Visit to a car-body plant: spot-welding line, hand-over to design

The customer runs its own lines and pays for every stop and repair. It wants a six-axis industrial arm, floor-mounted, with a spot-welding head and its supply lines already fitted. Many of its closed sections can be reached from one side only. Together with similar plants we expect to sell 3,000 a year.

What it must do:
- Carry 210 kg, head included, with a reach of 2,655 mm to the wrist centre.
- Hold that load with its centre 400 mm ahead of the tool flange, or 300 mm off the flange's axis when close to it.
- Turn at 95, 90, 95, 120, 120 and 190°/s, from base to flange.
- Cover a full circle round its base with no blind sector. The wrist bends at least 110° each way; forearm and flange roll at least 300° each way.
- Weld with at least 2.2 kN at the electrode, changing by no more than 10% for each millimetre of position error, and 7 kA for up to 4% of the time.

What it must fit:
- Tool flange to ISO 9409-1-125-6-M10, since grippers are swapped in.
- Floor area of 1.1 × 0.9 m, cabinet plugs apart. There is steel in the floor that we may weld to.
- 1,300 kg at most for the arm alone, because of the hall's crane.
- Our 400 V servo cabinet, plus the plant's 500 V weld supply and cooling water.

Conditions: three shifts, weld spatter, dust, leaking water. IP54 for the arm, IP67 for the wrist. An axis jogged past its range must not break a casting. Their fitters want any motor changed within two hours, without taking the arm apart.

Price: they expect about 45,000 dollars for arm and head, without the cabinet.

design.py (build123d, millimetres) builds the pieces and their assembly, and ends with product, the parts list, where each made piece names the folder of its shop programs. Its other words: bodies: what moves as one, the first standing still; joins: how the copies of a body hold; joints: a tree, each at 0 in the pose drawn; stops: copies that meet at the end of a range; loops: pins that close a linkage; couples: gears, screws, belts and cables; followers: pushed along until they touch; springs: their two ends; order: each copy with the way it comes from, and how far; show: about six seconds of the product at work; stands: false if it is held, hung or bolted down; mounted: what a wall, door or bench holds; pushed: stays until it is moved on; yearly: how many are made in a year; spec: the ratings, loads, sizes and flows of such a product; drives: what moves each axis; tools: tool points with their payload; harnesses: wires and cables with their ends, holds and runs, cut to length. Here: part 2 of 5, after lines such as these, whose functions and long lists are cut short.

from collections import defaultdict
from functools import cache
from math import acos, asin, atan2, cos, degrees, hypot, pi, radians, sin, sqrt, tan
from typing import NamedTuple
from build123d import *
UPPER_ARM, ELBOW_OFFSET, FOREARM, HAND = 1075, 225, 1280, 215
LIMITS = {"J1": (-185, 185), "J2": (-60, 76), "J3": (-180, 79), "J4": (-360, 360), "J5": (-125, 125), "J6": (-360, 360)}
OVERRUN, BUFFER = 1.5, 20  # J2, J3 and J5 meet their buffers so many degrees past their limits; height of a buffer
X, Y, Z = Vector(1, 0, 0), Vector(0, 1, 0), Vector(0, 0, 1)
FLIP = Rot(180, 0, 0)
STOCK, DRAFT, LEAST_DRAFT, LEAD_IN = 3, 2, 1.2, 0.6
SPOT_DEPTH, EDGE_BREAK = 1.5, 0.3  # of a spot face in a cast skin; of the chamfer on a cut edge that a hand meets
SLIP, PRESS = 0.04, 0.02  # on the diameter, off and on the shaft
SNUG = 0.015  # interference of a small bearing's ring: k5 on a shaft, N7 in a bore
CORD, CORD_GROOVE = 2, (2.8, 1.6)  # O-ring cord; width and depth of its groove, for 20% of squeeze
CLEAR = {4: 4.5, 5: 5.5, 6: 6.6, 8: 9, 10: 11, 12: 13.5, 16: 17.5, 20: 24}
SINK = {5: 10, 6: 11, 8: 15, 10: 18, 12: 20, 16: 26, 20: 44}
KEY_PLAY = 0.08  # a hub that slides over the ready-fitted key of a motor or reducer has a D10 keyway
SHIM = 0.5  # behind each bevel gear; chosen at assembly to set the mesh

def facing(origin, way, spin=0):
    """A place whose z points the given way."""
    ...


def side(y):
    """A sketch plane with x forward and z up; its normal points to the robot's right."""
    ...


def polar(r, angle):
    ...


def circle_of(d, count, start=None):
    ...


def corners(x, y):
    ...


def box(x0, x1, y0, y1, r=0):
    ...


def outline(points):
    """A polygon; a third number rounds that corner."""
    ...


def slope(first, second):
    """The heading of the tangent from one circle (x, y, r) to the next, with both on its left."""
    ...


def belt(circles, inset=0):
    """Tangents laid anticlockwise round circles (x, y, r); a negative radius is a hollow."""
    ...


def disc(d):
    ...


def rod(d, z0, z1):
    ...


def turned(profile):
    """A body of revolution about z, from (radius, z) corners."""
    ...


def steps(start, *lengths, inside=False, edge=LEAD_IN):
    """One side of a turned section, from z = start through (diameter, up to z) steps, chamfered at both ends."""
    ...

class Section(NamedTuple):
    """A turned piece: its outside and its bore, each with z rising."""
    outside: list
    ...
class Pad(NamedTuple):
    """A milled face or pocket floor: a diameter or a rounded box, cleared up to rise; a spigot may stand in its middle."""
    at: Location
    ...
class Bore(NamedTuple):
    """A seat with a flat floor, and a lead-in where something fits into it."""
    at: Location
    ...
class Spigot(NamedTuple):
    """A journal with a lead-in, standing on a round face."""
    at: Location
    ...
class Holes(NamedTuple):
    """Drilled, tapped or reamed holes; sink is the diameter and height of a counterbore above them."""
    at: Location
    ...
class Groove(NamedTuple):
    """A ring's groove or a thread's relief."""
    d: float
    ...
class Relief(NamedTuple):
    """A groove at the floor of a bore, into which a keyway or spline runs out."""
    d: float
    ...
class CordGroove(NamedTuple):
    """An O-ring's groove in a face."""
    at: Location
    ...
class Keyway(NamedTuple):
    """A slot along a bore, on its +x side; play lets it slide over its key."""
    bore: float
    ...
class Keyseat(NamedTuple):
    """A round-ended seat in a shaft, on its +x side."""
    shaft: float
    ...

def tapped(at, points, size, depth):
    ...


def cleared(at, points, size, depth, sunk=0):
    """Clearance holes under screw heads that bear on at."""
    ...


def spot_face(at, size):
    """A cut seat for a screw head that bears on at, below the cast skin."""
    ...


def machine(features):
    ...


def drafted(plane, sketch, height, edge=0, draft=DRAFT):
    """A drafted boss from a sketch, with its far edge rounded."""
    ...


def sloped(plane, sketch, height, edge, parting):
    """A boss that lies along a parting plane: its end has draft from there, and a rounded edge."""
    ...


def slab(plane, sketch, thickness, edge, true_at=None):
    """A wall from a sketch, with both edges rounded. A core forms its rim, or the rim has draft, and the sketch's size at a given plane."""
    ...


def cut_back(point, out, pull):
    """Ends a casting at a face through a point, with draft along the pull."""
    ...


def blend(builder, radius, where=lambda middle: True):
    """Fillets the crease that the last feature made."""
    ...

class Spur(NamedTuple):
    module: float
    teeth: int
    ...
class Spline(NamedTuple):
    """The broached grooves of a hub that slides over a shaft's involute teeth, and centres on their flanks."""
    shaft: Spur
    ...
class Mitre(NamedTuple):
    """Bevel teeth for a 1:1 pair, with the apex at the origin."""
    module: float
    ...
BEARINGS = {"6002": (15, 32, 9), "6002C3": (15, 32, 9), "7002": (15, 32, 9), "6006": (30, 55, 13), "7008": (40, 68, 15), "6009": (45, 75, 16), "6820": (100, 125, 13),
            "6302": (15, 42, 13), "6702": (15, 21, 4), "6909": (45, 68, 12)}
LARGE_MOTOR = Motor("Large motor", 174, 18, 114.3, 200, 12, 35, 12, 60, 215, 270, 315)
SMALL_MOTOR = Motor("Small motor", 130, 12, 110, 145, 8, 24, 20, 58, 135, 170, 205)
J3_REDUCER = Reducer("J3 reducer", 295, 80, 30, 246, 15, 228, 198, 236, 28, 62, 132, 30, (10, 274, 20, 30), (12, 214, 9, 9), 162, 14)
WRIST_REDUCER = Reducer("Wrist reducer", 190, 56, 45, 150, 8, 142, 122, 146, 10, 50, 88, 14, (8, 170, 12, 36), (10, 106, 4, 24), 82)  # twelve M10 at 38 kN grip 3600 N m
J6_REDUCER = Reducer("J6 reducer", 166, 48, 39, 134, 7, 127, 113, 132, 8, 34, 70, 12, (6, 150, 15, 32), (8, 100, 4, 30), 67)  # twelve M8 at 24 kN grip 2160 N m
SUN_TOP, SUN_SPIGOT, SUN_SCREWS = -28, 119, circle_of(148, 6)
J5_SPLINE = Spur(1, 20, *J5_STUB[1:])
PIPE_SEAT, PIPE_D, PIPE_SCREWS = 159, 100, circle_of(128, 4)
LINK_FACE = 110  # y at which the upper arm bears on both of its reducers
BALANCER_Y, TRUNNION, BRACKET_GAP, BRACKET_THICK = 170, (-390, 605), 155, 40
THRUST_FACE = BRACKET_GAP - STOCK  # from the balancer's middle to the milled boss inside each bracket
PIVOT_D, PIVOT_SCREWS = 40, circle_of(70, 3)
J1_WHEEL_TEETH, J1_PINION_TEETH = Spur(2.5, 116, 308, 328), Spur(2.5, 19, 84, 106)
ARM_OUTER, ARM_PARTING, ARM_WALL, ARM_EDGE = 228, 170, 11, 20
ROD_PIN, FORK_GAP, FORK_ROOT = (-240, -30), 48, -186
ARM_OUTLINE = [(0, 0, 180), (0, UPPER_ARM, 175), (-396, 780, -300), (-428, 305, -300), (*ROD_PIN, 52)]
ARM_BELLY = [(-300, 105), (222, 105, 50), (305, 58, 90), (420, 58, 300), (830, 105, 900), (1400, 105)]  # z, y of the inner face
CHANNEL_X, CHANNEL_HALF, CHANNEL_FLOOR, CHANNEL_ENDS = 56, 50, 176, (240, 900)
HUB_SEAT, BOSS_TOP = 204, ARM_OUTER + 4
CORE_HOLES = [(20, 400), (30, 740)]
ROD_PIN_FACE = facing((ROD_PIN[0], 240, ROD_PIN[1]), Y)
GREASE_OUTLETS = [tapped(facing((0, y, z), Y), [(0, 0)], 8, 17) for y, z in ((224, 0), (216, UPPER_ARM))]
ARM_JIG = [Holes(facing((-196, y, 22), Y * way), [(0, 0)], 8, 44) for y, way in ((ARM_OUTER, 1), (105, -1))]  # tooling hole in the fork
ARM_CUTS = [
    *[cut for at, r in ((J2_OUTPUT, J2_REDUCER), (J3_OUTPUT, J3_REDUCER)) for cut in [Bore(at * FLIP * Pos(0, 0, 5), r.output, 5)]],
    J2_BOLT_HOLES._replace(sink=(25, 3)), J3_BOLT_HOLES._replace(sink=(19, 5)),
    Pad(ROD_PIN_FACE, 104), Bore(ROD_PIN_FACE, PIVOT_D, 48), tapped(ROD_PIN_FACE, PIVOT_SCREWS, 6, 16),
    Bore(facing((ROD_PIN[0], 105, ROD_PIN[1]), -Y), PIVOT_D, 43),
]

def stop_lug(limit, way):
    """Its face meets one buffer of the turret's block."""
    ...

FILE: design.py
def arm_body(inset):
    """The arm's smooth body, or with inset the room inside it."""
    shape = belt(ARM_OUTLINE, inset)
    inner = drafted(side(ARM_PARTING), shape, 130)
    belly = [(y + inset, z, *r) for z, y, *r in ARM_BELLY] + [(0, 1400), (0, -300)]
    inner = (inner - Solid.extrude(Plane.YZ.offset(-400) * outline(belly), X * 800)).solid()
    rim = [e for e in inner.edges() if e.bounding_box().max.Y < ARM_PARTING - 1 and (e.geom_type != GeomType.LINE or abs(e.tangent_at().X) < 0.999)]
    return inner.fillet(ARM_EDGE - inset - 4, rim) + drafted(side(ARM_PARTING), shape, ARM_PARTING - ARM_OUTER + inset, ARM_EDGE - inset)


def arm_channel(grow):
    (z0, z1), floor = CHANNEL_ENDS, CHANNEL_FLOOR - grow
    ramp = [(ARM_OUTER + 12, z0 - 3 * grow), (ARM_OUTER + 60, z0 - 3 * grow), (ARM_OUTER + 60, z1 + 3 * grow), (ARM_OUTER + 12, z1 + 3 * grow), (floor, z1 - 190, 200), (floor, z0 + 170, 200)]
    body = Solid.extrude(Plane.YZ.offset(CHANNEL_X - CHANNEL_HALF - grow) * outline(ramp), X * 2 * (CHANNEL_HALF + grow))
    body = body.draft(body.faces().filter_by(Axis.X), side(ARM_OUTER), 4)
    return body.fillet(9 + grow / 2, [e for e in body.edges() if e.center().Y < ARM_OUTER and abs(e.tangent_at().X) < 0.9])


@cache
def arm_skin():
    with BuildPart() as p:
        add(arm_body(0))
        add(arm_channel(0), mode=Mode.SUBTRACT)
        add(facing((0, 0, 0), Y) * turned([(0, 224), (84, 224, 8), (90, HUB_SEAT + 2, 4), (126, HUB_SEAT + 2, 4), (134, 240), (0, 240)]), mode=Mode.SUBTRACT)
        add(facing((0, 0, UPPER_ARM), Y) * turned([(0, 216), (62, 216, 20), (78, HUB_SEAT + 2, 10), (134, HUB_SEAT + 2, 10), (152, 240), (0, 240)]), mode=Mode.SUBTRACT)
        add(ROD_PIN_FACE * turned([(0, -40), (49, -40), (47, STOCK), (0, STOCK)]))
        add(drafted(side(ARM_PARTING), outline([(-78, -140, 6), (-100, -180, 6), (-44, -200, 6), (-30, -160, 6)]), ARM_PARTING - ARM_OUTER + 4, 3))  # zero-mark lug
        add([stop_lug(limit, way) for limit, way in zip(LIMITS["J2"], (1, -1))])
        add([facing((x, 0, z), Y) * turned([(0, ARM_OUTER - 10), (15, ARM_OUTER - 10), (13, BOSS_TOP, 1.5), (0, BOSS_TOP)]) for x, z in ARM_BOSSES])
    return p.part


@cache
def arm_rooms():
    """The hollow of the beam, the grease chambers of both hubs, and the gap of the fork."""
    with BuildPart() as beam:
        add(arm_body(ARM_WALL))
        add(arm_channel(ARM_WALL), mode=Mode.SUBTRACT)
        add(facing((0, 0, 0), Y) * turned([(0, 40), (126, 40), (126, 178, 20), (144, 196, 10), (144, 240), (0, 240)]), mode=Mode.SUBTRACT)
        add(facing((0, 0, UPPER_ARM), Y) * turned([(0, 40), (118, 40), (118, 192, 10), (182, 192, 20), (182, 240), (0, 240)]), mode=Mode.SUBTRACT)
        extrude(side(240) * outline(box(-400, FORK_ROOT + 14, -250, 250)), 200, mode=Mode.SUBTRACT)
        add([facing((x, 0, z), Y) * rod(80, 20, 135) for x, z in CORE_HOLES])
    hubs = [facing((0, 0, z), Y) * turned([(0, 80), (r, 80), (r - 3, 180, 20), (r - 22, top, 10), (0, top)]) for z, r, top in ((0, 92, 211), (UPPER_ARM, 77, 202))]
    fork = Solid.extrude(Plane.XY.offset(-230) * outline(box(-340, FORK_ROOT, BALANCER_Y - FORK_GAP / 2, BALANCER_Y + FORK_GAP / 2, 6)), Z * 400)
    return beam.part, *hubs, fork


def make_upper_arm():
    with BuildPart() as p:
        add(arm_skin())
        add(arm_rooms(), mode=Mode.SUBTRACT)
        machine(GREASE_OUTLETS + ARM_JIG + ARM_CUTS + ARM_SIDE_HOLES)
    return p.part


# ---------------------------------------------------------------- Elbow housing and its gear case
BARREL_R, BARREL_RIGHT, BARREL_LEFT = 154, -62, 98
CASE_BACK, CASE_FLOOR, CASE_FRONT, COVER_FRONT, FOREARM_ROOT = 216, 232, 300, 322, 335
WRIST_CENTRES, IDLER_CENTRES, WRIST_MOTOR_ANGLE, LOBE_R, J6_MOTOR_FACE, MAST_FACE = 150, 89, 26.5, 100, 150, 69
J3_SEAT = facing((0, LINK_FACE - J3_REDUCER.length, 0), Y)
J3_MOTOR = facing((0, BARREL_RIGHT, 0), Y, 180)


def on_forearm(x, way=X, spin=0):
    return facing((x, 0, ELBOW_OFFSET), way, spin)


LOBE_ANGLES = 180 - WRIST_MOTOR_ANGLE, 180 + WRIST_MOTOR_ANGLE
LOBES = [polar(WRIST_CENTRES, angle) for angle in LOBE_ANGLES]
J4_MOTOR, J5_MOTOR = (on_forearm(CASE_BACK) * Pos(*lobe) * Rot(0, 0, 180) for lobe in LOBES)
J6_MOTOR = on_forearm(J6_MOTOR_FACE, spin=90)
CASE_OUTLINE = [(48, -48, 48), (48, 48, 48), (*LOBES[0], LOBE_R), (*LOBES[1], LOBE_R)]
CASE_SCREWS = [(-214, 0)] + [(y, way * z) for y, z in ((73, 71), (14, 99), (-52, 116), (-134, 156), (-206, 120)) for way in (1, -1)]
CASE_DOWELS = [(-20, 104), (-20, -104)]
ELBOW_OUTLINE = [(0, 0, 146), (222, -104, 48), (290, -50, 36), (232, 128, 25)]
ELBOW_SIDE, ELBOW_EDGE = 90, 22
ELBOW_PARTING = Plane((0, LOBES[0][0], 0), x_dir=X, z_dir=Y)  # through both lobes; all that stands left of it has draft that way


def on_rim(k, along, across=0):
    """A place on the drafted rim, beside the outline's k-th corner."""
    x, z, r = ELBOW_OUTLINE[k]
    return Pos(x, 0, z) * Rot(0, 180 - slope(*ELBOW_OUTLINE[k:k + 2]), 0) * Pos(0, 0, r) * Rot(-LEAST_DRAFT, 0, 0) * Pos(along, across)


# A horn on the housing carries two buffers, which the upper arm's front and back edges meet
HORN_Y, HORN_LEVERS, HORN_CORNER = 138, (142, -172), (230, 224, 24)
HORN_SEATS = [Rot(0, 90 - slope(*edge) - limit - way * OVERRUN, 0) * facing((ARM_OUTLINE[1][2] + BUFFER, HORN_Y, lever), -X, 90)
              for edge, limit, way, lever in zip((ARM_OUTLINE[1:3], ARM_OUTLINE[:2]), LIMITS["J3"], (-1, 1), HORN_LEVERS)]
HORN = [(*tuple((HORN_SEATS[k] * Pos(along, 0)).position)[::2], r) for k, along, r in ((0, -30, 4), (0, 25, 0), (1, -52, 0), (1, 30, 4))] + [HORN_CORNER]
HORN_BUFFERS = [at * Rot(LEAST_DRAFT, 0, 0) for at in HORN_SEATS]
HORN_END = facing((186, HORN_Y + 28, 198), Y)
# A web ties the horn to the housing's top wall; the horn's root and the foot of the J6 motor's boss are filleted
HORN_WEB = [(30, 118), (248, 118, 10), (248, 186, 6), (114, 208, 6), (122, 145, 48), (30, 141)]
WEB_FACE, WEB_INSIDE, HORN_FILLET, TOP_FILLET, BOSS_FILLET = 96, MAST_FACE + 6, 12, 4, 8
WEB_HOLLOW = box(174, 212, 126, 152, 12)  # keeps the wall under the horn thin enough to freeze sound
CHIN = on_rim(1, 0)
CHIN_SCREWS = [CHIN * Pos(-66, -12, 5 - SPOT_DEPTH), CHIN * Pos(-22, 44, -SPOT_DEPTH)]  # they close the holes for the user's equipment
CHIN_SEATS = [spot_face(at, 8) for at in CHIN_SCREWS]
IDLER_SEATS = [on_forearm(x) * Pos(*polar(IDLER_CENTRES, angle)) for x, angle in zip((262, 238), LOBE_ANGLES)]
LOBE_CORE, IDLER_FOOT = 60, (28, 4.5)  # the pinions pass the lobes' cored holes; diameter and depth of an idler pin's seat
IDLER_SCREW, IDLER_THREAD = (6, 35), 12  # one screw, tightened to 7 N m, clamps bearing and pin to the boss
ELBOW_JIG = [Holes(on_forearm(CASE_FLOOR) * Pos(*lobe), circle_of(90, 6, angle + 30), 6.8, 22) for lobe, angle in zip(LOBES, LOBE_ANGLES)]  # tooling holes, inside the motors' seals
ELBOW_JIG += [Holes(on_forearm(CASE_BACK - STOCK - 2, -X), [(-214, 0), (-134, 156), (-134, -156), (14, -99)], 8.5, CASE_FRONT - CASE_BACK + 2 * STOCK + 3)]
ELBOW_JIG += [Holes(facing((x, ELBOW_SIDE, z), Y), [(0, 0)], 6.8, 24) for x, z in ((160, -112), (235, -108), (282, -52), (178, 84), (236, 50))]  # they also drain the pocket
ELBOW_CUTS = [
    Pad(facing((0, BARREL_LEFT, 0), Y), 2 * BARREL_R + 30), Pad(HORN_END, 134),
    Pad(J3_SEAT, J3_REDUCER.d + 3, BARREL_LEFT - J3_SEAT.position.Y + 1),
    *J3_REDUCER.seat(J3_SEAT, 33),  # the screws that carry the arm go 3 diameters into the aluminium: 55 MPa of shear at 38 kN
    Pad(J3_MOTOR * FLIP, 280), *LARGE_MOTOR.seat(J3_MOTOR, 24, 20)[1:],
    Pad(on_forearm(CASE_FRONT), box(-245, 110, -178, 178, 60)),
    tapped(on_forearm(CASE_FRONT), CASE_SCREWS, 10, 36),
    Holes(on_forearm(CASE_FRONT), CASE_DOWELS, 10, 10, "ream"),
    *[cut for at in (J4_MOTOR, J5_MOTOR) for cut in SMALL_MOTOR.seat(at, 6, 15, 32)],
    Pad(on_forearm(J6_MOTOR_FACE, -X), box(-70, 70, -66.5, 66.5, 32), 8), *SMALL_MOTOR.seat(J6_MOTOR, 6, 15)[1:],
    *[cut for at in IDLER_SEATS for cut in (Pad(at, 52), Bore(at, *IDLER_FOOT), tapped(at * Pos(0, 0, -IDLER_FOOT[1]), [(0, 0)], IDLER_SCREW[0], IDLER_THREAD))],
]


def case_room():
    """Its floor has bosses for the idlers and over the motors' blind holes."""
    mouth = Plane(on_forearm(CASE_FRONT + STOCK))
    hollows = [(disc(168) & outline(box(-90, 76, -90, 90))).face(), outline(box(-150, -30, -66, 66))]
    hollows += [Pos(*polar(centres, angle)) * disc(d) for angle in LOBE_ANGLES for centres, d in ((WRIST_CENTRES, 156), (IDLER_CENTRES, 94))]
    with BuildPart() as p:
        add([drafted(mouth, hollow, CASE_FLOOR - CASE_FRONT - STOCK, draft=LEAST_DRAFT) for hollow in hollows])
        add([drafted(Plane(at * Pos(*point)), disc(23), 21) for at in (J4_MOTOR, J5_MOTOR) for point in SMALL_MOTOR.holes()], mode=Mode.SUBTRACT)
        add([drafted(Plane(at).offset(-32), disc(46), 32 + STOCK) for at in IDLER_SEATS], mode=Mode.SUBTRACT)
    return p.part


@cache
def elbow_skin():
    leftward = lambda y: ELBOW_PARTING.offset(y - ELBOW_PARTING.origin.Y)
    back, left = CASE_BACK - STOCK - 1, BARREL_LEFT + STOCK
    with BuildPart() as case:
        add(sloped(Plane(on_forearm(CASE_FRONT + STOCK)), belt(CASE_OUTLINE), back - CASE_FRONT - STOCK, 8, ELBOW_PARTING))
        cut_back(ELBOW_PARTING.origin + X * back, -X, -Y)
    with BuildPart() as horn:
        add(slab(side(HORN_END.position.Y + STOCK), outline(HORN), 126, 2, leftward(HORN_Y)))
        add(slab(side(WEB_FACE), outline(HORN_WEB), 38, 3, leftward(WEB_FACE)))
        blend(horn, HORN_FILLET)
        add(slab(side(WEB_INSIDE), outline(box(0, J6_MOTOR_FACE + 1, 100, 300)), 50, 5), mode=Mode.SUBTRACT)  # room for the J6 motor
    with BuildPart() as p:
        add(slab(side(ELBOW_SIDE), belt(ELBOW_OUTLINE), ELBOW_SIDE - BARREL_RIGHT - 6, ELBOW_EDGE, leftward(0)))
        add(facing((0, 0, 0), Y, 180) * turned([(0, BARREL_RIGHT - STOCK), (126, BARREL_RIGHT - STOCK, 6), (BARREL_R + 2, -48, 20), (BARREL_R - 1, left), (0, left)]))
        blend(p, 4)
        add(case.part)
        blend(p, 6)
        extrude(on_forearm(J6_MOTOR_FACE + 1) * outline([(-62, -100, 14), (MAST_FACE, -100, 14), (MAST_FACE, 66, 14), (-62, 69, 14)]), 71)
        blend(p, BOSS_FILLET, lambda middle: middle.X < J6_MOTOR_FACE + 2 and abs(middle.Y) < 30)
        extrude(on_forearm(J6_MOTOR_FACE - STOCK) * outline(box(-62, 65, -64, 64, 27)), STOCK + 1)
        add(horn.part)
        blend(p, TOP_FILLET, lambda middle: abs(middle.Y - MAST_FACE) < 0.01 and middle.Z > ELBOW_OFFSET and middle.X > J6_MOTOR_FACE + 2)
        add(drafted(side(WEB_FACE + 1), outline(WEB_HOLLOW), WEB_FACE + 1 - MAST_FACE, 5, 5), mode=Mode.SUBTRACT)
        add(drafted(Plane(CHIN).offset(-1), outline([(-83, -38, 8), (-3, -38, 8), (-5, 8, 8), (-81, 8, 8)]), 6, 2, 10))
        add(drafted(side(ELBOW_SIDE + 1), outline([(174, 0, 22), (276, 0, 22), (236, 108, 22), (140, 108, 22)]), 13, 5, 30), mode=Mode.SUBTRACT)
        add(drafted(side(ELBOW_SIDE - 13), Pos(204, 57) * Rot(0, 0, 42) * outline(box(-58, 58, -12, 12, 10)), -11, 3, 20))  # rib across the recess
    return p.part


@cache
def elbow_rooms():
    """Chamber of J3, gear case, and the pocket under it."""
    r, face = J3_REDUCER.spigot / 2 - STOCK, BARREL_RIGHT - J3_SEAT.position.Y
    joint = J3_SEAT * turned([(0, face - 20), (54, face - 20), (54, face + 20), (76, face + 20, 6), (84, face + 26, 6), (r, face + 26, 10),
                              (r, STOCK), (J3_REDUCER.d / 2 - 1, STOCK, 3), (J3_REDUCER.d / 2 - 1, 90), (0, 90)])
    joint -= [J3_MOTOR * Pos(*point) * rod(18, 0, 29) for point in LARGE_MOTOR.holes()]  # bosses over the blind holes
    floor = Plane(on_forearm(CASE_FLOOR + 1))
    gears = case_room() + [drafted(floor, Pos(*lobe) * disc(LOBE_CORE + 1), -24) for lobe in LOBES] + drafted(floor, disc(SMALL_MOTOR.spigot - STOCK), -90, draft=LEAST_DRAFT)
    pocket = drafted(side(-80), outline([(118, -130, 14), (240, -134, 26), (308, -62, 26), (256, 78, 14), (200, 78, 12), (200, 112, 14), (128, 112, 14), (178, 0, 150)]), -148, 8, LEAST_DRAFT)
    return joint, gears, pocket


def make_elbow_housing():
    with BuildPart() as p:
        add(elbow_skin())
        add(elbow_rooms(), mode=Mode.SUBTRACT)
        machine(ELBOW_JIG + ELBOW_CUTS + CHIN_SEATS + ELBOW_SIDE_HOLES)
    return p.part


ROOT_SCREWS = circle_of(140, 10)
# Cover and forearm are of ductile iron, which bears the root screws' 65 kN: 210 MPa under their washers, and 100 MPa of shear in the threads.
COVER_SCREW_HOLES = cleared(on_forearm(COVER_FRONT - 2), CASE_SCREWS, 10, 20)._replace(sink=(21, 16))
ROOT_SCREW_HOLES = cleared(on_forearm(CASE_FRONT + 15, -X), ROOT_SCREWS, 12, 23)._replace(sink=(25, 16))
ROOT_SEAL = CordGroove(on_forearm(FOREARM_ROOT), 164)
GEAR_COVER_CUTS = [
    Pad(on_forearm(CASE_FRONT, -X), box(-260, 122, -192, 192, 60)), ROOT_SCREW_HOLES,
    Holes(on_forearm(CASE_FRONT, -X), CASE_DOWELS, 10.05, 12, "ream"), Bore(on_forearm(CASE_FRONT, -X), 68, 7, False),
    Pad(on_forearm(FOREARM_ROOT), 200), Bore(on_forearm(FOREARM_ROOT), 75, 29), ROOT_SEAL, COVER_SCREW_HOLES,
]


@cache
def gear_cover_casting():
    with BuildPart() as p:
        add(drafted(Plane(on_forearm(CASE_FRONT - STOCK)), belt(CASE_OUTLINE), COVER_FRONT - CASE_FRONT + STOCK, 2))
        add(on_forearm(0) * turned([(0, CASE_FRONT), (90, CASE_FRONT), (88, FOREARM_ROOT + STOCK), (0, FOREARM_ROOT + STOCK)]))
        blend(p, 3)
        for lobe in LOBES:
            add(on_forearm(COVER_FRONT) * Pos(lobe[0] - 12, lobe[1] * 1.1) * turned([(0, -9), (52, -9, 8), (60, 1), (0, 1)]), mode=Mode.SUBTRACT)
        add(on_forearm(0) * turned([(0, 290), (29, 290), (32, 345), (0, 345)]), mode=Mode.SUBTRACT)
    return p.part


def make_gear_cover():
    with BuildPart() as p:
        add(gear_cover_casting())
        machine(GEAR_COVER_CUTS)
    return p.part


# ---------------------------------------------------------------- Forearm
FOREARM_END, FRONT_BEARING, ROOT_SPIGOT = 1018, 940, 75 - SLIP
FLOAT = 1  # beside the outer shaft's second bearing
SHAFT_SEAL = (47.9, 62, 8)  # one at each end keeps the grease of the gear case and of J4 out of the hollow
SEAL_SEATS = [Bore(at, SHAFT_SEAL[1], SHAFT_SEAL[2] + 1) for at in (on_forearm(COVER_FRONT, -X), on_forearm(FRONT_BEARING - FLOAT))]
FOREARM_NIPPLE = on_forearm(972, spin=180) * Pos(77.2, 0) * Rot(0, 124, 0)
J4_SEAT = on_forearm(FOREARM_END)
FOREARM_SKIN = [(40, COVER_FRONT - STOCK), (41, FOREARM_ROOT - STOCK), (88, FOREARM_ROOT - STOCK), (88, 372, 8), (81, 382, 8), (81, 398, 6), (89, 408, 8), (86, 620, 900), (78, 830, 4), (63, 834, 15),
                (61, 948, 40), (88, 988, 10), (95, 990, 3), (95, FOREARM_END + STOCK)]
# The bore narrows in a long taper ahead of the step, so that the neck's wall runs straight on into the barrel's.
# Under the groove the wall is thick enough to feed the shoulder ahead of it from the root.
FOREARM_ROOM = [(28, 290), (28, 343, 6), (54, 347, 8), (57, 369, 6), (70, 376, 8), (70, 398, 20), (81, 432, 40), (79, 620, 900), (75, 722, 200), (51, 822, 80), (54, 900, 100), (52, 922, 8),
                (28, 926, 3), (28, 943), (34.5, 943), (34.5, 958), (46, 960, 6), (69, 994, 6), (70, 1050)]
FOREARM_CUTS = [
    Pad(J4_SEAT, 215), *WRIST_REDUCER.seat(J4_SEAT, 18), Bore(on_forearm(FRONT_BEARING + 20), 75, 20 + FLOAT), tapped(FOREARM_NIPPLE, [(0, 0)], 8, 24), *SEAL_SEATS,
    Pad(on_forearm(COVER_FRONT, -X), 100), Pad(on_forearm(FOREARM_ROOT, -X), 200, 20, ROOT_SPIGOT), tapped(on_forearm(FOREARM_ROOT, -X), ROOT_SCREWS, 12, 26),
]


def forearm_skin():
    return on_forearm(0, spin=180) * turned([(0, FOREARM_SKIN[0][1]), *FOREARM_SKIN, (0, FOREARM_SKIN[-1][1])])


def forearm_room():
    return on_forearm(0, spin=180) * turned([(0, FOREARM_ROOM[0][1]), *FOREARM_ROOM, (0, FOREARM_ROOM[-1][1])])


def make_forearm():
    with BuildPart() as p:
        add(forearm_skin())
        add(forearm_room(), mode=Mode.SUBTRACT)
        machine(FOREARM_CUTS)
    return p.part


# ---------------------------------------------------------------- Wrist housing, about the wrist centre
WRIST_BACK, WRIST_FLANGE, WRIST_RIGHT, NECK_BORE, NECK_R = -186, -170, -64, 80, 47
J4_OUTPUT = facing((FOREARM_END + WRIST_REDUCER.length - FOREARM, 0, 0), X)
J5_SEAT = facing((0, 66, 0), Y)
WRIST_SCREWS = [polar(80, a) for a in (12, 78, 104, 130, 156, 180, 204, 230, 256, 282, 348)]
WRIST_SCREW_HOLES = cleared(facing((WRIST_FLANGE, 0, 0), X), WRIST_SCREWS, 10, WRIST_FLANGE - WRIST_BACK)
# The hand folds onto the neck's top and bottom. There the neck has a flat for a buffer, a ramp runs on over the flange's edge, and the screws' heads lie flush in pockets
J5_STOP_ANGLE = LIMITS["J5"][1] + OVERRUN
NECK_FLAT, NECK_WALL, RAMP_FOOT, HEAD_SEAT, HEAD_FLOOR = 50, 9, -151, WRIST_FLANGE - 10, 68
WRIST_BUFFER_LONG, WRIST_BUFFER_WIDE, WRIST_BUFFER_THICK, WRIST_BUFFER_BACK = 28, 40, 8, -152  # its back lies against the flat's shoulder
WRIST_BUFFER = box(0, WRIST_BUFFER_LONG, -WRIST_BUFFER_WIDE / 2, WRIST_BUFFER_WIDE / 2, 6)
WRIST_BUFFER_SEATS = [facing((WRIST_BUFFER_BACK, 0, way * NECK_FLAT), Z * way) for way in (1, -1)]
SUNK_SCREWS = [(y, z) for y, z in WRIST_SCREWS if abs(z) > HEAD_FLOOR]
HEAD_POCKETS = [Pad(facing((HEAD_SEAT, y, way * HEAD_FLOOR), Z * way), box(0, 18, -12.5, 12.5, 4.5), 25) for way in (1, -1) for y, z in SUNK_SCREWS if way * z > 0]
BEVEL_BACK = 31  # from the apex to the back of each small bevel gear
CROSS_BEARING = 57  # from the apex to the second bearing of each cross shaft
WRIST_INLET = tapped(Pos(0, 0, 50), [(0, 0)], 8, 12)
WRIST_JOURNAL = Spigot(facing((0, WRIST_RIGHT, 0), -Y), BEARINGS["6909"][0] + SNUG, 20, 104)  # carries the hand's gear cheek
JOURNAL_END = WRIST_RIGHT - WRIST_JOURNAL.height
WRIST_CUTS = [
    Pad(J5_SEAT, 215), *WRIST_REDUCER.seat(J5_SEAT, 17), Bore(facing((0, 1 - BEVEL_BACK, 0), Y), 32 - SNUG, 10),
    Pad(facing((WRIST_BACK, 0, 0), -X), 210), Bore(facing((WRIST_BACK, 0, 0), -X), NECK_BORE + 4, 30),
    cleared(facing((WRIST_BACK, 0, 0), -X), WRIST_SCREWS, 10, WRIST_FLANGE - WRIST_BACK),
    WRIST_JOURNAL, Bore(facing((0, JOURNAL_END, 0), -Y), 32 - SNUG, -JOURNAL_END - CROSS_BEARING), Bore(facing((0, -CROSS_BEARING, 0), -Y), 28, 20, False),
    *(Pad(at, box(0, 46, -38, 38, 11), 12) for at in WRIST_BUFFER_SEATS), *HEAD_POCKETS,
]


@cache
def wrist_skin():
    with BuildPart() as p:
        add(facing((0, 0, 0), Y) * turned([(0, JOURNAL_END - STOCK), (25, JOURNAL_END - STOCK), (25.5, WRIST_RIGHT - STOCK), (38, WRIST_RIGHT - STOCK, 4),
                                           (50, -50, 20), (50, 20, 14), (88, 38, 10), (95, 41, 3), (95, 66 + STOCK), (0, 66 + STOCK)]))
        add(facing((0, 0, 0), X, 200) * turned([(0, WRIST_BACK - STOCK), (92, WRIST_BACK - STOCK), (92, WRIST_FLANGE, 3), (66, WRIST_FLANGE, 5), (60, -150, 30), (NECK_R, -100, 150), (NECK_R, -5), (0, -5)]))
        blend(p, 10)
        flat, (back, rise) = NECK_FLAT + STOCK, polar(60, J5_STOP_ANGLE)
        relief = [(-100, flat), (RAMP_FOOT, flat, 10), (RAMP_FOOT + back, flat + rise), (-100, flat + rise)]
        for way in (1, -1):
            extrude(side(0) * outline([(x, way * z, *r) for x, z, *r in relief]), 60, both=True, mode=Mode.SUBTRACT)
    return p.part


@cache
def wrist_room():
    with BuildPart() as p:
        add(facing((0, 0, 0), X) * turned([(0, -215), (39.5, -215), (39.5, -158), (45, -152, 5), (40.5, -110, 20), (40.5, -20, 5), (0, -20)]))
        for at in WRIST_BUFFER_SEATS:
            split(bisect_by=Plane(at).offset(-NECK_WALL), keep=Keep.BOTTOM)
        add(facing((0, 0, 0), Y) * turned([(0, -95), (11, -95), (11, 1 - BEVEL_BACK), (30, 1 - BEVEL_BACK, 4), (42, -20, 8), (42, 46, 3), (69, 46, 3), (70, 95), (0, 95)]))
    return p.part


def make_wrist_housing():
    with BuildPart() as p:
        add(wrist_skin())
        add(wrist_room(), mode=Mode.SUBTRACT)
        machine([*WRIST_CUTS, WRIST_INLET])
    return p.part


def make_wrist_buffer():
    with BuildPart() as p:
        extrude(outline(WRIST_BUFFER), WRIST_BUFFER_THICK)
    return p.part


# ---------------------------------------------------------------- Hand housing and side plate, about the wrist centre
CROSS_SHAFT, CHEEK_INNER, CHEEK_FLOOR, CHEEK_RIM, CARTRIDGE_D = 102, -72, -84, -110, 56
CHEEK_BOSS = WRIST_RIGHT - 2
J6_SEAT = facing((150, 0, 0), X)
J5_OUTPUT = J5_SEAT * Pos(0, 0, WRIST_REDUCER.length)
PLATE_THICK, PLATE_RECESS = 22, 3
BRIDGE_FACE = J5_OUTPUT * Pos(0, 0, -PLATE_RECESS)
CHEEK_OUTLINE = [(0, 0, 58), (128, -40, 20), (126, 40, 20)]
CHEEK_SCREWS = [(-48, 0), (-10, 47), (-10, -47), (58, 49), (58, -49), (132, 46), (132, -46)]
CARTRIDGE_SEAT, CARTRIDGE_SCREWS = facing((CROSS_SHAFT, -65, 0), -Y), circle_of(67, 4)
BRIDGE_MIDDLE, BRIDGE_HALF, HAND_STOCK = 125, 80, STOCK + 1.5  # the stock is that at the parting; draft takes up to 1.7 of it
BRIDGE_SCREWS = [(BRIDGE_MIDDLE + x, y) for spread in (65, 41) for x, y in corners(11, spread)]  # eight M12 at 55 kN grip 3570 N m
BRIDGE_DOWELS = [(BRIDGE_MIDDLE, -18), (BRIDGE_MIDDLE, 18)]
HAND_NIPPLE, HAND_OUTLET = Rot(0, -50, 0) * Pos(0, -97, 58), Rot(150, 0, 0) * Pos(137.5, 0, 83)

HAND_PORTS = [tapped(HAND_NIPPLE, [(0, 0)], 8, 30), tapped(HAND_OUTLET, [(0, 0)], 8, 28)]
FOLD_GAP = 5  # the cross shaft's barrel is hollowed to clear the wrist's neck by so much when the hand meets a buffer
HAND_LANDS = [Pad(Rot(0, way * J5_STOP_ANGLE, 0) * at * Pos(0, 0, WRIST_BUFFER_THICK) * FLIP, box(-2, 35, -36, 36, 17), 6)
              for way, at in zip((1, -1), WRIST_BUFFER_SEATS)]  # each meets its buffer squarely
HAND_CUTS = [
    Pad(J6_SEAT, box(-110, 150, -110, 110, 45), HAND_STOCK + 1), *J6_REDUCER.seat(J6_SEAT, 15),
    Pad(BRIDGE_FACE, box(80, 175, -100, 100, 25), HAND_STOCK + 1), tapped(BRIDGE_FACE, BRIDGE_SCREWS, 12, 22), Holes(BRIDGE_FACE, BRIDGE_DOWELS, 10, 10, "ream"),
    Pad(facing((0, CHEEK_RIM, 0), -Y), box(-85, 175, -85, 85, 45), HAND_STOCK + 1),
    Pad(facing((0, CHEEK_FLOOR, 0), -Y), box(-37, CROSS_SHAFT, -37, 37, 36), 27),
    Pad(CARTRIDGE_SEAT, 79, 46), Bore(CARTRIDGE_SEAT, CARTRIDGE_D, 35), tapped(CARTRIDGE_SEAT, CARTRIDGE_SCREWS, 5, 9),
    Bore(facing((0, CHEEK_FLOOR, 0), -Y), BEARINGS["6909"][1] - PRESS, CHEEK_INNER - CHEEK_FLOOR), Bore(facing((0, CHEEK_INNER, 0), -Y), 60, CHEEK_BOSS - CHEEK_INNER + 1),
    Holes(facing((CROSS_SHAFT / 2, CHEEK_FLOOR, 0), -Y), [(0, 0)], 16, 13, "ream"),
    tapped(facing((0, CHEEK_RIM, 0), -Y), CHEEK_SCREWS, 6, 14),
]


@cache
def hand_skin():
    """It parts at z = 0: the upper half is drawn with its draft, and mirrored."""
    front, end = J6_SEAT.position.X + HAND_STOCK, BRIDGE_FACE.position.Y + HAND_STOCK
    bridge = [(9, -48, 16), (92, -BRIDGE_HALF, 40), (end + 30, -BRIDGE_HALF, 16), (end + 30, BRIDGE_HALF, 16), (92, BRIDGE_HALF, 40), (11, 48, 16)]
    with BuildPart() as p:
        add(sloped(Plane.YZ.offset(front + 20), outline(bridge), 80 - front, 10, Plane.XY))
        add(facing((0, 0, 0), X) * turned([(0, 108), (42, 108, 10), (83, 128, 6), (83, front + 40), (0, front + 40)]))
        blend(p, 6)
        add(sloped(side(-90), belt([(CROSS_SHAFT, 0, 35), (132, -43, 14), (130, 43, 14)]), -114, 10, Plane.XY))
        blend(p, 5)
        add(facing((CROSS_SHAFT, 0, 0), Y) * turned([(0, -90), (43, -90), (43, -52, 6), (30, -40), (0, -40)]))
        blend(p, 4, lambda middle: middle.Y > -89)
        add(sloped(side(CHEEK_RIM - 10), belt(CHEEK_OUTLINE), CHEEK_RIM - 10 - CHEEK_INNER, 6, Plane.XY))
        add(sloped(side(CHEEK_FLOOR), disc(80), CHEEK_FLOOR - CHEEK_BOSS, 3, Plane.XY))
        add(Rot(0, J5_STOP_ANGLE, 0) * facing((0, 0, 0), -X) * rod(2 * (NECK_R + FOLD_GAP), 35, 85), mode=Mode.SUBTRACT)
        for point, out in ((X * front, X), (Y * end, Y), (Y * (CHEEK_RIM - HAND_STOCK), -Y)):
            cut_back(point, out, Z)
        split(bisect_by=Plane.XY)
        mirror(about=Plane.XY)
    return p.part


@cache
def hand_room():
    with BuildPart() as p:
        add(facing((0, 0, 0), X) * turned([(0, 105), (4, 105), (29, 106, 6), (31, 131, 3), (59, 132.5, 3), (61, 210), (0, 210)]))
        add(facing((CROSS_SHAFT, 0, 0), Y) * turned([(0, -160), (36, -160), (36, -68.5, 3), (25, -68), (25, -34), (28.5, -31), (28.5, -19, 8), (20, -4, 8), (4, -3), (0, -3)]))
        add(sloped(side(-160), outline(box(-34, CROSS_SHAFT + 30, -34, 34, 33)), -160 - CHEEK_FLOOR + STOCK, 3, Plane.XY))
        add(sloped(side(CHEEK_RIM), disc(49), CHEEK_RIM - CHEEK_BOSS - 25, 3, Plane.XY))
        split(bisect_by=Plane.XY)
        mirror(about=Plane.XY)
    return p.part


def make_hand_housing():
    with BuildPart() as p:
        add(hand_skin())
        add(hand_room(), mode=Mode.SUBTRACT)
        machine(HAND_CUTS + HAND_LANDS + HAND_PORTS)
    return p.part


PLATE_FACE = J5_OUTPUT * Pos(0, 0, PLATE_THICK)
GUIDE_POSTS = [polar(74, 70), polar(74, 250)]
PLATE_HUB_HOLES = cleared(PLATE_FACE * Pos(0, 0, -11), WRIST_REDUCER.output_holes(), 10, 11, 12)
PLATE_BRIDGE_HOLES = cleared(PLATE_FACE * Pos(0, 0, -12.5), BRIDGE_SCREWS, 12, 12.5, 16.5)
PLATE_JIG = Holes(PLATE_FACE, [(70, 50), (84, 0), (70, -50)], 6.8, 30)  # tooling holes
J5_OUTLET = tapped(PLATE_FACE, [(0, 0)], 8, PLATE_THICK + 3)
SIDE_PLATE_CUTS = [PLATE_HUB_HOLES, PLATE_BRIDGE_HOLES, tapped(PLATE_FACE, GUIDE_POSTS, 8, 15),
                   Pad(BRIDGE_FACE * FLIP, box(94, 180, -115, 115, 25)), Bore(BRIDGE_FACE * FLIP * Pos(0, 0, STOCK), WRIST_REDUCER.output, PLATE_RECESS + STOCK),
                   Holes(BRIDGE_FACE * FLIP, BRIDGE_DOWELS, 10.05, 12, "ream")]


def side_plate_casting():
    return drafted(Plane(BRIDGE_FACE).offset(-STOCK), belt([(0, 0, 90), (*BRIDGE_SCREWS[3], 16), (*BRIDGE_SCREWS[0], 16)]), PLATE_RECESS + PLATE_THICK + STOCK, 6)


def make_side_plate():
    with BuildPart() as p:
        add(side_plate_casting())
        machine([PLATE_JIG, J5_OUTLET, *SIDE_PLATE_CUTS])
    return p.part


# ---------------------------------------------------------------- Balancer: z runs from the trunnions toward the rod's pin
CAN_BACK, CAN_FRONT, CAN_R, CAN_BORE, LID_FRONT = -205, 342, 136, 248, 374
CAN_FLANGE = [(146, -98, 30), (146, 98, 30), (98, 146, 30), (-98, 146, 30), (-146, 98, 30), (-146, -98, 30), (-98, -146, 30), (98, -146, 30)]
CAN_SCREWS = corners(121, 92)
ROD_D, GUIDE_D, BUSH_D, BUSH_LENGTH, BUSH_COLLAR = 50, 60, 48, 22, 3
GUIDE_START, GUIDE_END, GUIDE_LENGTH, WIPER = 190, 350, 40, 7  # two bushes carry the rod, and the piston touches nothing
JACK_BOSS = CAN_BACK + 24  # stops the rod 4 short of its place with the arm upright
JACK_HOLE = tapped(facing((0, 0, CAN_BACK), -Z), [(0, 0)], 20, 30)  # a jack screw here pushes the rod out to its pin
LID_NIPPLE = Rot(0, 0, 60) * Pos(57, 0, LID_FRONT - 4) * Rot(0, 20, 0)
LID_GREASE_WAY = [tapped(LID_NIPPLE, [(0, 0)], 8, 8), Holes(LID_NIPPLE, [(0, 0)], 6.8, 88, point=118)]
CAN_BOSSES = [facing((0, way * (THRUST_FACE - BUSH_COLLAR - 0.2), 0), Y * way) for way in (1, -1)]
CAN_VENTS, LID_VENTS = Holes(facing((0, 0, CAN_BACK), -Z), circle_of(130, 6), 8, 26), Holes(Pos(0, 0, LID_FRONT), circle_of(126, 8, 37.5), 6.8, 52)
CAN_CUTS = [Pad(Pos(0, 0, CAN_FRONT), 380), Bore(Pos(0, 0, CAN_FRONT), CAN_BORE + 6, 8), tapped(Pos(0, 0, CAN_FRONT), CAN_SCREWS, 16, 36),
            *[cut for at in CAN_BOSSES for cut in (Pad(at, 110), Bore(at, BUSH_D, BUSH_LENGTH - BUSH_COLLAR + 0.5))]]


@cache
def can_skin():
    with BuildPart() as p:
        add(turned([(0, CAN_BACK), (25, CAN_BACK), (CAN_R - 2, CAN_BACK + 8, 55), (CAN_R, 240, 20), (CAN_R + 7, 252, 10), (CAN_R + 7, 310), (0, 310)]))
        add([at * turned([(0, -30), (50, -30), (42, STOCK), (0, STOCK)]) for at in CAN_BOSSES])
        blend(p, 8)
        add(drafted(Plane.XY.offset(CAN_FRONT + STOCK), outline(CAN_FLANGE), -52, 10, 0))
        add(drafted(Plane(Rot(0, 0, 42) * facing((CAN_R - 8, 0, 232), X)), outline(box(-16, 16, -22, 22, 6)), 34, 3, 5))  # lug
    return p.part


def can_room():
    return turned([(0, JACK_BOSS), (26, JACK_BOSS, 3), (34, CAN_BACK + 14, 5), (CAN_BORE / 2, CAN_BACK + 20, 42), (CAN_BORE / 2, CAN_FRONT + 160), (0, CAN_FRONT + 160)])


def make_balancer_can():
    with BuildPart() as p:
        add(can_skin())
        add(can_room(), mode=Mode.SUBTRACT)
        machine([CAN_VENTS, JACK_HOLE, *CAN_CUTS])
    return p.part


LID_SCREW_HOLES = cleared(Pos(0, 0, LID_FRONT - 4), CAN_SCREWS, 16, 32, 5)
SEAT_STEP, OUTER_PILOT, INNER_PILOT = 6, 190, 141  # each spring is centred by a step of its own, on the lid and on the piston
LID_SPIGOT, SPRING_SEAT = CAN_BORE + 6 - 0.1, CAN_FRONT - SEAT_STEP
LID_CUTS = [Pad(facing((0, 0, GUIDE_START), -Z), 100), Bore(facing((0, 0, GUIDE_START), -Z), GUIDE_D, GUIDE_LENGTH),
            *[Pad(facing((0, 0, CAN_FRONT - k * SEAT_STEP), -Z), d, SEAT_STEP + STOCK + 1, pilot) for k, d, pilot in ((2, 240, INNER_PILOT), (1, 300, OUTER_PILOT), (0, 380, LID_SPIGOT))],
            Pad(Pos(0, 0, GUIDE_END), 72), Bore(Pos(0, 0, GUIDE_END), GUIDE_D, WIPER + GUIDE_LENGTH), LID_SCREW_HOLES]


@cache
def lid_skin():
    with BuildPart() as p:
        add(drafted(Plane.XY.offset(CAN_FRONT - STOCK), outline(CAN_FLANGE), LID_FRONT - CAN_FRONT + STOCK, 7))
        inner, outer = SPRING_SEAT - SEAT_STEP - STOCK, SPRING_SEAT - STOCK
        add(turned([(0, GUIDE_START - STOCK), (39, GUIDE_START - STOCK), (42, 270, 80), (50, inner - 3, 6), (73, inner - 3), (73.5, inner), (97, inner), (98, outer), (129, outer), (130, CAN_FRONT), (0, CAN_FRONT)]))
        add(LID_NIPPLE * turned([(0, 0), (9, 0), (15, 12), (0, 12)]), mode=Mode.SUBTRACT)
    return p.part


def lid_room():
    return turned([(0, GUIDE_START + 8), (GUIDE_D / 2 - STOCK, GUIDE_START + 8, 4), (GUIDE_D / 2 - STOCK, GUIDE_END + STOCK), (41, GUIDE_END + STOCK, 2), (43, LID_FRONT + 25), (0, LID_FRONT + 25)])


def make_balancer_lid():
    with BuildPart() as p:
        add(lid_skin())
        add(lid_room(), mode=Mode.SUBTRACT)
        machine([LID_VENTS, *LID_CUTS, *LID_GREASE_WAY])
    return p.part


class Round(NamedTuple):
    """A turned section and what is cut into it afterwards."""
    section: Section
    cuts: list = ()


def round_piece(piece):
    with BuildPart() as p:
        revolve(piece.section.sketch(), Axis.Z)
        machine(piece.cuts)
    return p.part


def bored(start, *lengths):
    return steps(start, *lengths, inside=True)


def top(z):
    return Pos(0, 0, z)


def under(z):
    return Pos(0, 0, z) * FLIP


CENTRE = [(0, 0)]
PIPE_HOLES = cleared(top(PIPE_SEAT + 8), PIPE_SCREWS, 6, 8)
CABLE_PIPE = Round(Section(steps(149, (PIPE_D - SLIP, PIPE_SEAT), (144, PIPE_SEAT + 8), (106, 315), (PIPE_D + PRESS, 364)), steps(149, (88, 364), inside=True, edge=3)), [PIPE_HOLES])
PIPE_LINER = Round(Section([(43, 143), (43.9, 144), (43.9, 330), *steps(335, (88 + 4 * PRESS, 364), (98, 396), edge=1)[1:]],
                           [(42.5, 143), (41, 144.5), (41, 362), (41.8, 374), (43.8, 386), (46.5, 396)]))  # keeps the cables off the iron, and lets them out through a bell mouth

SUN_HOLES, GREASE_HOLES = cleared(top(319), SUN_SCREWS, 8, 11, 10), Holes(top(328), circle_of(220, 6), 9, 21)
CENTRE_GEAR = Round(Section(steps(308, (J1_WHEEL_TEETH.tip, 328), edge=0), bored(308, (SUN_SPIGOT, 315), (125 - PRESS, 328))), [GREASE_HOLES, SUN_HOLES, J1_WHEEL_TEETH])
J1_PINION_SEAT, J1_PINION_RELIEF, J1_PINION_NECK = 76, Relief(42, 56, 61), Groove(41, 65.5, J1_PINION_TEETH.z0)  # under its screw; the neck behind the teeth lets the hob run out
J1_PINION = Round(Section(steps(12, (J1_PINION_TEETH.tip, J1_PINION_TEETH.z1), edge=0), bored(12, (35, J1_PINION_RELIEF.z1), (CLEAR[8], J1_PINION_SEAT), (SINK[8], J1_PINION_TEETH.z1))),
                  [J1_PINION_NECK, J1_PINION_RELIEF, Keyway(35, 12, J1_PINION_RELIEF.z0, KEY_PLAY), J1_PINION_TEETH])

# The pinions pass the holes under the motors, so that a motor is changed with its pinion on.
PINION_TEETH, CASE_IDLER_TEETH, J4_WHEEL_TEETH, J5_WHEEL_TEETH = Spur(2, 24, 0, 20), Spur(2, 37, 2, 18), Spur(2, 52, 260, 280), Spur(2, 52, 236, 256)
MOTOR_PINION = Round(Section(steps(0, (PINION_TEETH.tip, 20), (42, 44), edge=0), bored(0, (24, 44))), [Keyway(24, 0, 44, KEY_PLAY), PINION_TEETH])
CASE_IDLER_SEAT = 4
CASE_IDLER = Round(Section(steps(2, (CASE_IDLER_TEETH.tip, 18), edge=0), bored(2, (37, CASE_IDLER_SEAT), (42 - SNUG, 18))), [CASE_IDLER_TEETH])
IDLER_PIN_ENDS = 0.5 - IDLER_FOOT[1], 16.5  # its foot centres the pin, and its collar bears on the boss
CASE_IDLER_PIN = Round(Section(steps(IDLER_PIN_ENDS[0], (IDLER_FOOT[0] + 3 * PRESS, 0), (35, 3), (21, CASE_IDLER_SEAT), (15, IDLER_PIN_ENDS[1])),
                               steps(IDLER_PIN_ENDS[0], (CLEAR[IDLER_SCREW[0]], IDLER_PIN_ENDS[1]), edge=0)))
J4_WHEEL = Round(Section(steps(258, (72, 260), (J4_WHEEL_TEETH.tip, 280), (72, 296), (56, 306), edge=0), bored(258, (55 - PRESS, 271), (48, 272.5), (45, 306))), [Keyway(45, 271, 306), J4_WHEEL_TEETH])
J5_WHEEL = Round(Section(steps(234.5, (44, 236), (J5_WHEEL_TEETH.tip, 256), (42, 258), edge=0), bored(234.5, (30, 258))), [Keyway(30, 234.5, 258), J5_WHEEL_TEETH])

# The three concentric shafts and the coupling are measured along the forearm, from J3.
OUTER_SHAFT = Round(Section(steps(273, (45 + PRESS, COVER_FRONT), (SHAFT_SEAL[0], FRONT_BEARING), (45 + PRESS, 996)), steps(273, (34, 996), edge=0)), [Keyseat(45, 28, 289), Keyseat(45, 28, 980)])
CIRCLIP_GROOVE = Groove(28.6, 232.9, 234.5)  # DIN 471
MIDDLE_BORE, STEADY_BORES = 20, [Holes(at, CENTRE, BEARINGS["6702"][1], 240, "ream") for at in (under(231), top(1180))]
# Each shaft's front end slides into its hub, so the wrist comes off by its screws alone.
MIDDLE_SHAFT = Round(Section(steps(231, (30 + SNUG, 271), (32, 1144), (30 - PRESS, 1180), edge=1), steps(231, (MIDDLE_BORE, 1180), inside=True, edge=1)),
                     [Keyseat(30, 22, 246.5), Keyseat(30, 32, 1162), CIRCLIP_GROOVE, *STEADY_BORES])
# Two steady bearings part the inner shaft into spans of 480 at most. It whirls only with the middle shaft, from 5000 rpm; J6 needs 3040.
STEADIES, STEADY_SEAT, STEADY_JOURNAL = (468, 944), 6, 15 + SNUG / 3  # thin rings take less interference
INNER_SPLINES, SPLINE_BORE = [Spur(0.7, 19, 208.5, 228), Spur(0.7, 19, 1187, 1206.5)], 13  # 18 MPa on the flanks at J6's peak torque
SPLINE_NECKS = [Groove(11.5, z, z + 10) for z in (INNER_SPLINES[0].z1, INNER_SPLINES[1].z0 - 10)]  # for the hob's run-out
INNER_SHAFT = Round(Section(steps(208.5, (INNER_SPLINES[0].tip, 232), (15 - PRESS, STEADIES[0] - STEADY_SEAT), (STEADY_JOURNAL, STEADIES[0]), (17, STEADIES[1]),
                                  (STEADY_JOURNAL, STEADIES[1] + STEADY_SEAT), (15 - PRESS, 1183), (INNER_SPLINES[1].tip, 1206.5)),
                            [(1.5, 208.5), (0, 211.1), (0, 1203.9), (1.5, 1206.5)]), SPLINE_NECKS + INNER_SPLINES)
COUPLING_LOCK = tapped(facing((21, 0, 189), X), CENTRE, 6, 10)
COUPLING = Round(Section(steps(170, (42, 230)), bored(170, (24, 209), (SPLINE_BORE, 230))), [Keyway(24, 170, 204, KEY_PLAY), Spline(INNER_SPLINES[0], 209, 230), COUPLING_LOCK])

LARGE_MITRE, SMALL_MITRE = Mitre(4, 18, 0.76), Mitre(4, 12, 0.75)
LARGE_HEAD = [LARGE_MITRE.point(1, LARGE_MITRE.toe), LARGE_MITRE.point(1), (30, 42)]
LARGE_DISH = [(LARGE_HEAD[0][0] - 0.5, LARGE_HEAD[0][1]), (24, 30)]
SMALL_HEAD = [SMALL_MITRE.point(1, SMALL_MITRE.toe), SMALL_MITRE.point(1), (19, 29), (12, 29), (12, BEVEL_BACK - SHIM)]
SMALL_FRONT = SMALL_HEAD[0][1]
PINION_JOURNAL, NUT_RELIEF = BEARINGS["7008"][0] + 0.01, Groove(37.6, 119, 122)  # k5
J5_BEVEL_PINION = Round(Section(LARGE_HEAD + [(25, 42)] + steps(42, (50, 70 - SHIM), (PINION_JOURNAL, NUT_RELIEF.z1), (40, 132), edge=1)[2:], LARGE_DISH + bored(30, (32 - SNUG, 49), (28, 96), (30, 132))),
                        [Keyway(30, 98, 132, SLIP), NUT_RELIEF, LARGE_MITRE])
J5_BEVEL_WHEEL = Round(Section(LARGE_HEAD + [(20, 42), (20, 48 - SHIM)], LARGE_DISH + bored(30, (19.5, 48 - SHIM))), [Spline(J5_SPLINE, 30, 48), LARGE_MITRE])
STUB_RELIEF = Relief(17, 73, 76)
STUB_SHAFT = Round(Section(steps(16.5, (15, 49), (19, 52), (26, 94)), [(0, 16.5), (0, 72), (SPLINE_BORE / 2, 72)] + bored(72, (SPLINE_BORE, 94))[2:]),
                   [Keyseat(15, 12, 24), tapped(under(16.5), CENTRE, 5, 12), STUB_RELIEF, Spline(INNER_SPLINES[1], STUB_RELIEF.z1, 94)])
PRELOAD = 0.01  # the spacer is ground so much shorter than its adapter's shoulder, and the lock nut then preloads the two 7008
INNER_SPACER = Round(Section(steps(85, (48, 105 - PRELOAD)), bored(85, (40.1, 105 - PRELOAD))))
CROSS_SPACER = Round(Section(steps(40, (20, CROSS_BEARING), edge=0.3), steps(40, (15.1, CROSS_BEARING), inside=True, edge=0.3)))
BEVEL_GEAR = Round(Section(SMALL_HEAD, bored(SMALL_FRONT, (15, BEVEL_BACK - SHIM))), [Keyway(15, SMALL_FRONT, BEVEL_BACK, KEY_PLAY), SMALL_MITRE])
BEVEL_SHAFT = Round(Section(SMALL_HEAD + [(7.5, BEVEL_BACK - SHIM), (7.5, 99), (7, 99.5)]), [Keyseat(15, 25, 84), tapped(top(99.5), CENTRE, 5, 12), SMALL_MITRE])

WRIST_TEETH, IDLER_TEETH = Spur(2, 25, 86, 100), Spur(2, 26, 86, 100)
HUB_START, SEAL_TRACK = CROSS_BEARING + BEARINGS["6002"][2], 24
WRIST_GEAR = Round(Section(steps(HUB_START, (SEAL_TRACK, 86))[:2] + steps(HUB_START, (SEAL_TRACK, 86), (WRIST_TEETH.tip, 100), edge=0)[1:], bored(HUB_START, (15, 100))),
                   [Keyway(15, HUB_START, 100), WRIST_TEETH])
IDLER_GEAR = Round(Section(steps(86, (IDLER_TEETH.tip, 100), edge=0), bored(86, (28, 88.5), (32 - SNUG, 100))), [IDLER_TEETH])
IDLER_PIN = Round(Section(steps(72.5, (16 + 2 * PRESS, 84), (20, 88.5), (15, 97))), [tapped(top(97), CENTRE, 5, 12)])
CARTRIDGE_HOLES = cleared(top(70), CARTRIDGE_SCREWS, 5, 5)
CARTRIDGE = Round(Section(steps(BEVEL_BACK, (CARTRIDGE_D - SLIP, 65), (77, 70)), bored(BEVEL_BACK, (32 - SNUG, 40), (28, CROSS_BEARING), (32 - SNUG, 70))), [CARTRIDGE_HOLES])

ADAPTER_BACK = -J4_OUTPUT.position.X
ADAPTER_HOLES = cleared(under(11 - WRIST_BACK), WRIST_REDUCER.output_holes(), 10, 9, 12)
J4_OUTLET = tapped(Rot(0, 0, 117) * facing((92, 0, 197), X), CENTRE, 8, 12)  # between the screws
J4_GREASE_WAY = [J4_OUTLET, Holes(J4_OUTLET.at, CENTRE, 6, 58)]
NECK_SEAL = Groove(NECK_BORE + 4 - 2 * CORD_GROOVE[1], 170, 170 + CORD_GROOVE[0])
WRIST_ADAPTER = Round(Section(steps(70, (NECK_BORE - 2, 160), (NECK_BORE + 4 - SLIP, -WRIST_BACK), (184, ADAPTER_BACK + 6)),
                              bored(70, (68 - PRESS, 85), (62, 105), (68 - PRESS, 122), (70, ADAPTER_BACK), (WRIST_REDUCER.output, ADAPTER_BACK + 6))),
                      [ADAPTER_HOLES, tapped(under(-WRIST_BACK), WRIST_SCREWS, 10, 30), NECK_SEAL, *J4_GREASE_WAY])

# ISO 9409-1-125-6-M10: 160 h8 outside, 80 H7 pilot, 10 H7 pin
FLANGE_THICK, FLANGE_PILOT, TOOL_SCREWS, TOOL_DOWEL = HAND - J6_SEAT.position.X - J6_REDUCER.length, 80, circle_of(125, 6), [(62.5, 0)]
FLANGE_HOLES = cleared(top(8), J6_REDUCER.output_holes(), 8, 8, 10)
TOOL_FLANGE = Round(Section(steps(-4, (160, FLANGE_THICK)), bored(-4, (J6_REDUCER.output, 0), (35, FLANGE_THICK - 8), (FLANGE_PILOT, FLANGE_THICK))),
                    [FLANGE_HOLES, tapped(top(FLANGE_THICK), TOOL_SCREWS, 10, 25), Holes(top(FLANGE_THICK), TOOL_DOWEL, 10, 10, "ream")])

# The balancer's rod is measured from its pin.
EYE_TAIL, EYE_WIDTH, PISTON_FACE, ROD_SHANK = -80, 44, -598, ROD_D - 0.08
PISTON_HUB, CLOSE_IN = 26, 0.05  # a bush's bore closes by so much as it is pressed in
ROD_FLATS = [Pad(facing((way * 23, 0, EYE_TAIL - 17), X * way), box(-26, 26, -11, 11, 9)) for way in (1, -1)]
BALANCER_ROD = Round(Section(steps(PISTON_FACE - 42, (36, PISTON_FACE + PISTON_HUB), (ROD_SHANK, EYE_TAIL), (30, EYE_TAIL + 36), edge=1.5)), [Groove(27, EYE_TAIL, EYE_TAIL + 5), *ROD_FLATS])
PISTON = Round(Section(steps(-22, (234, -SEAT_STEP), (OUTER_PILOT, 0), (INNER_PILOT, PISTON_HUB), edge=2), bored(-22, (84, 0), (36.05, PISTON_HUB))))
GUIDE_BUSH = Round(Section(steps(-GUIDE_LENGTH, (GUIDE_D + 3 * PRESS, 0)), bored(-GUIDE_LENGTH, (ROD_D + CLOSE_IN, 0))))
PIVOT_BUSH = Round(Section(steps(-BUSH_LENGTH, (BUSH_D + 3 * PRESS, 0)), bored(-BUSH_LENGTH, (PIVOT_D + SLIP + CLOSE_IN, 0))))
TRUNNION_BUSH = Round(Section(steps(BUSH_COLLAR - BUSH_LENGTH, (BUSH_D + 3 * PRESS, 0), (66, BUSH_COLLAR)), bored(BUSH_COLLAR - BUSH_LENGTH, (PIVOT_D + SLIP + CLOSE_IN, BUSH_COLLAR))))
PIVOT_HOLES = cleared(top(4), PIVOT_SCREWS, 6, 4, 7)
PIVOT_NIPPLE = top(10)


def grease_way(z):
    """From the nipple in a pin's head to its bush."""
    return [tapped(PIVOT_NIPPLE, CENTRE, 8, 8), Holes(PIVOT_NIPPLE, CENTRE, 6, 12 - z), Holes(facing((PIVOT_D / 2, 0, z), X), CENTRE, 4, PIVOT_D / 2)]
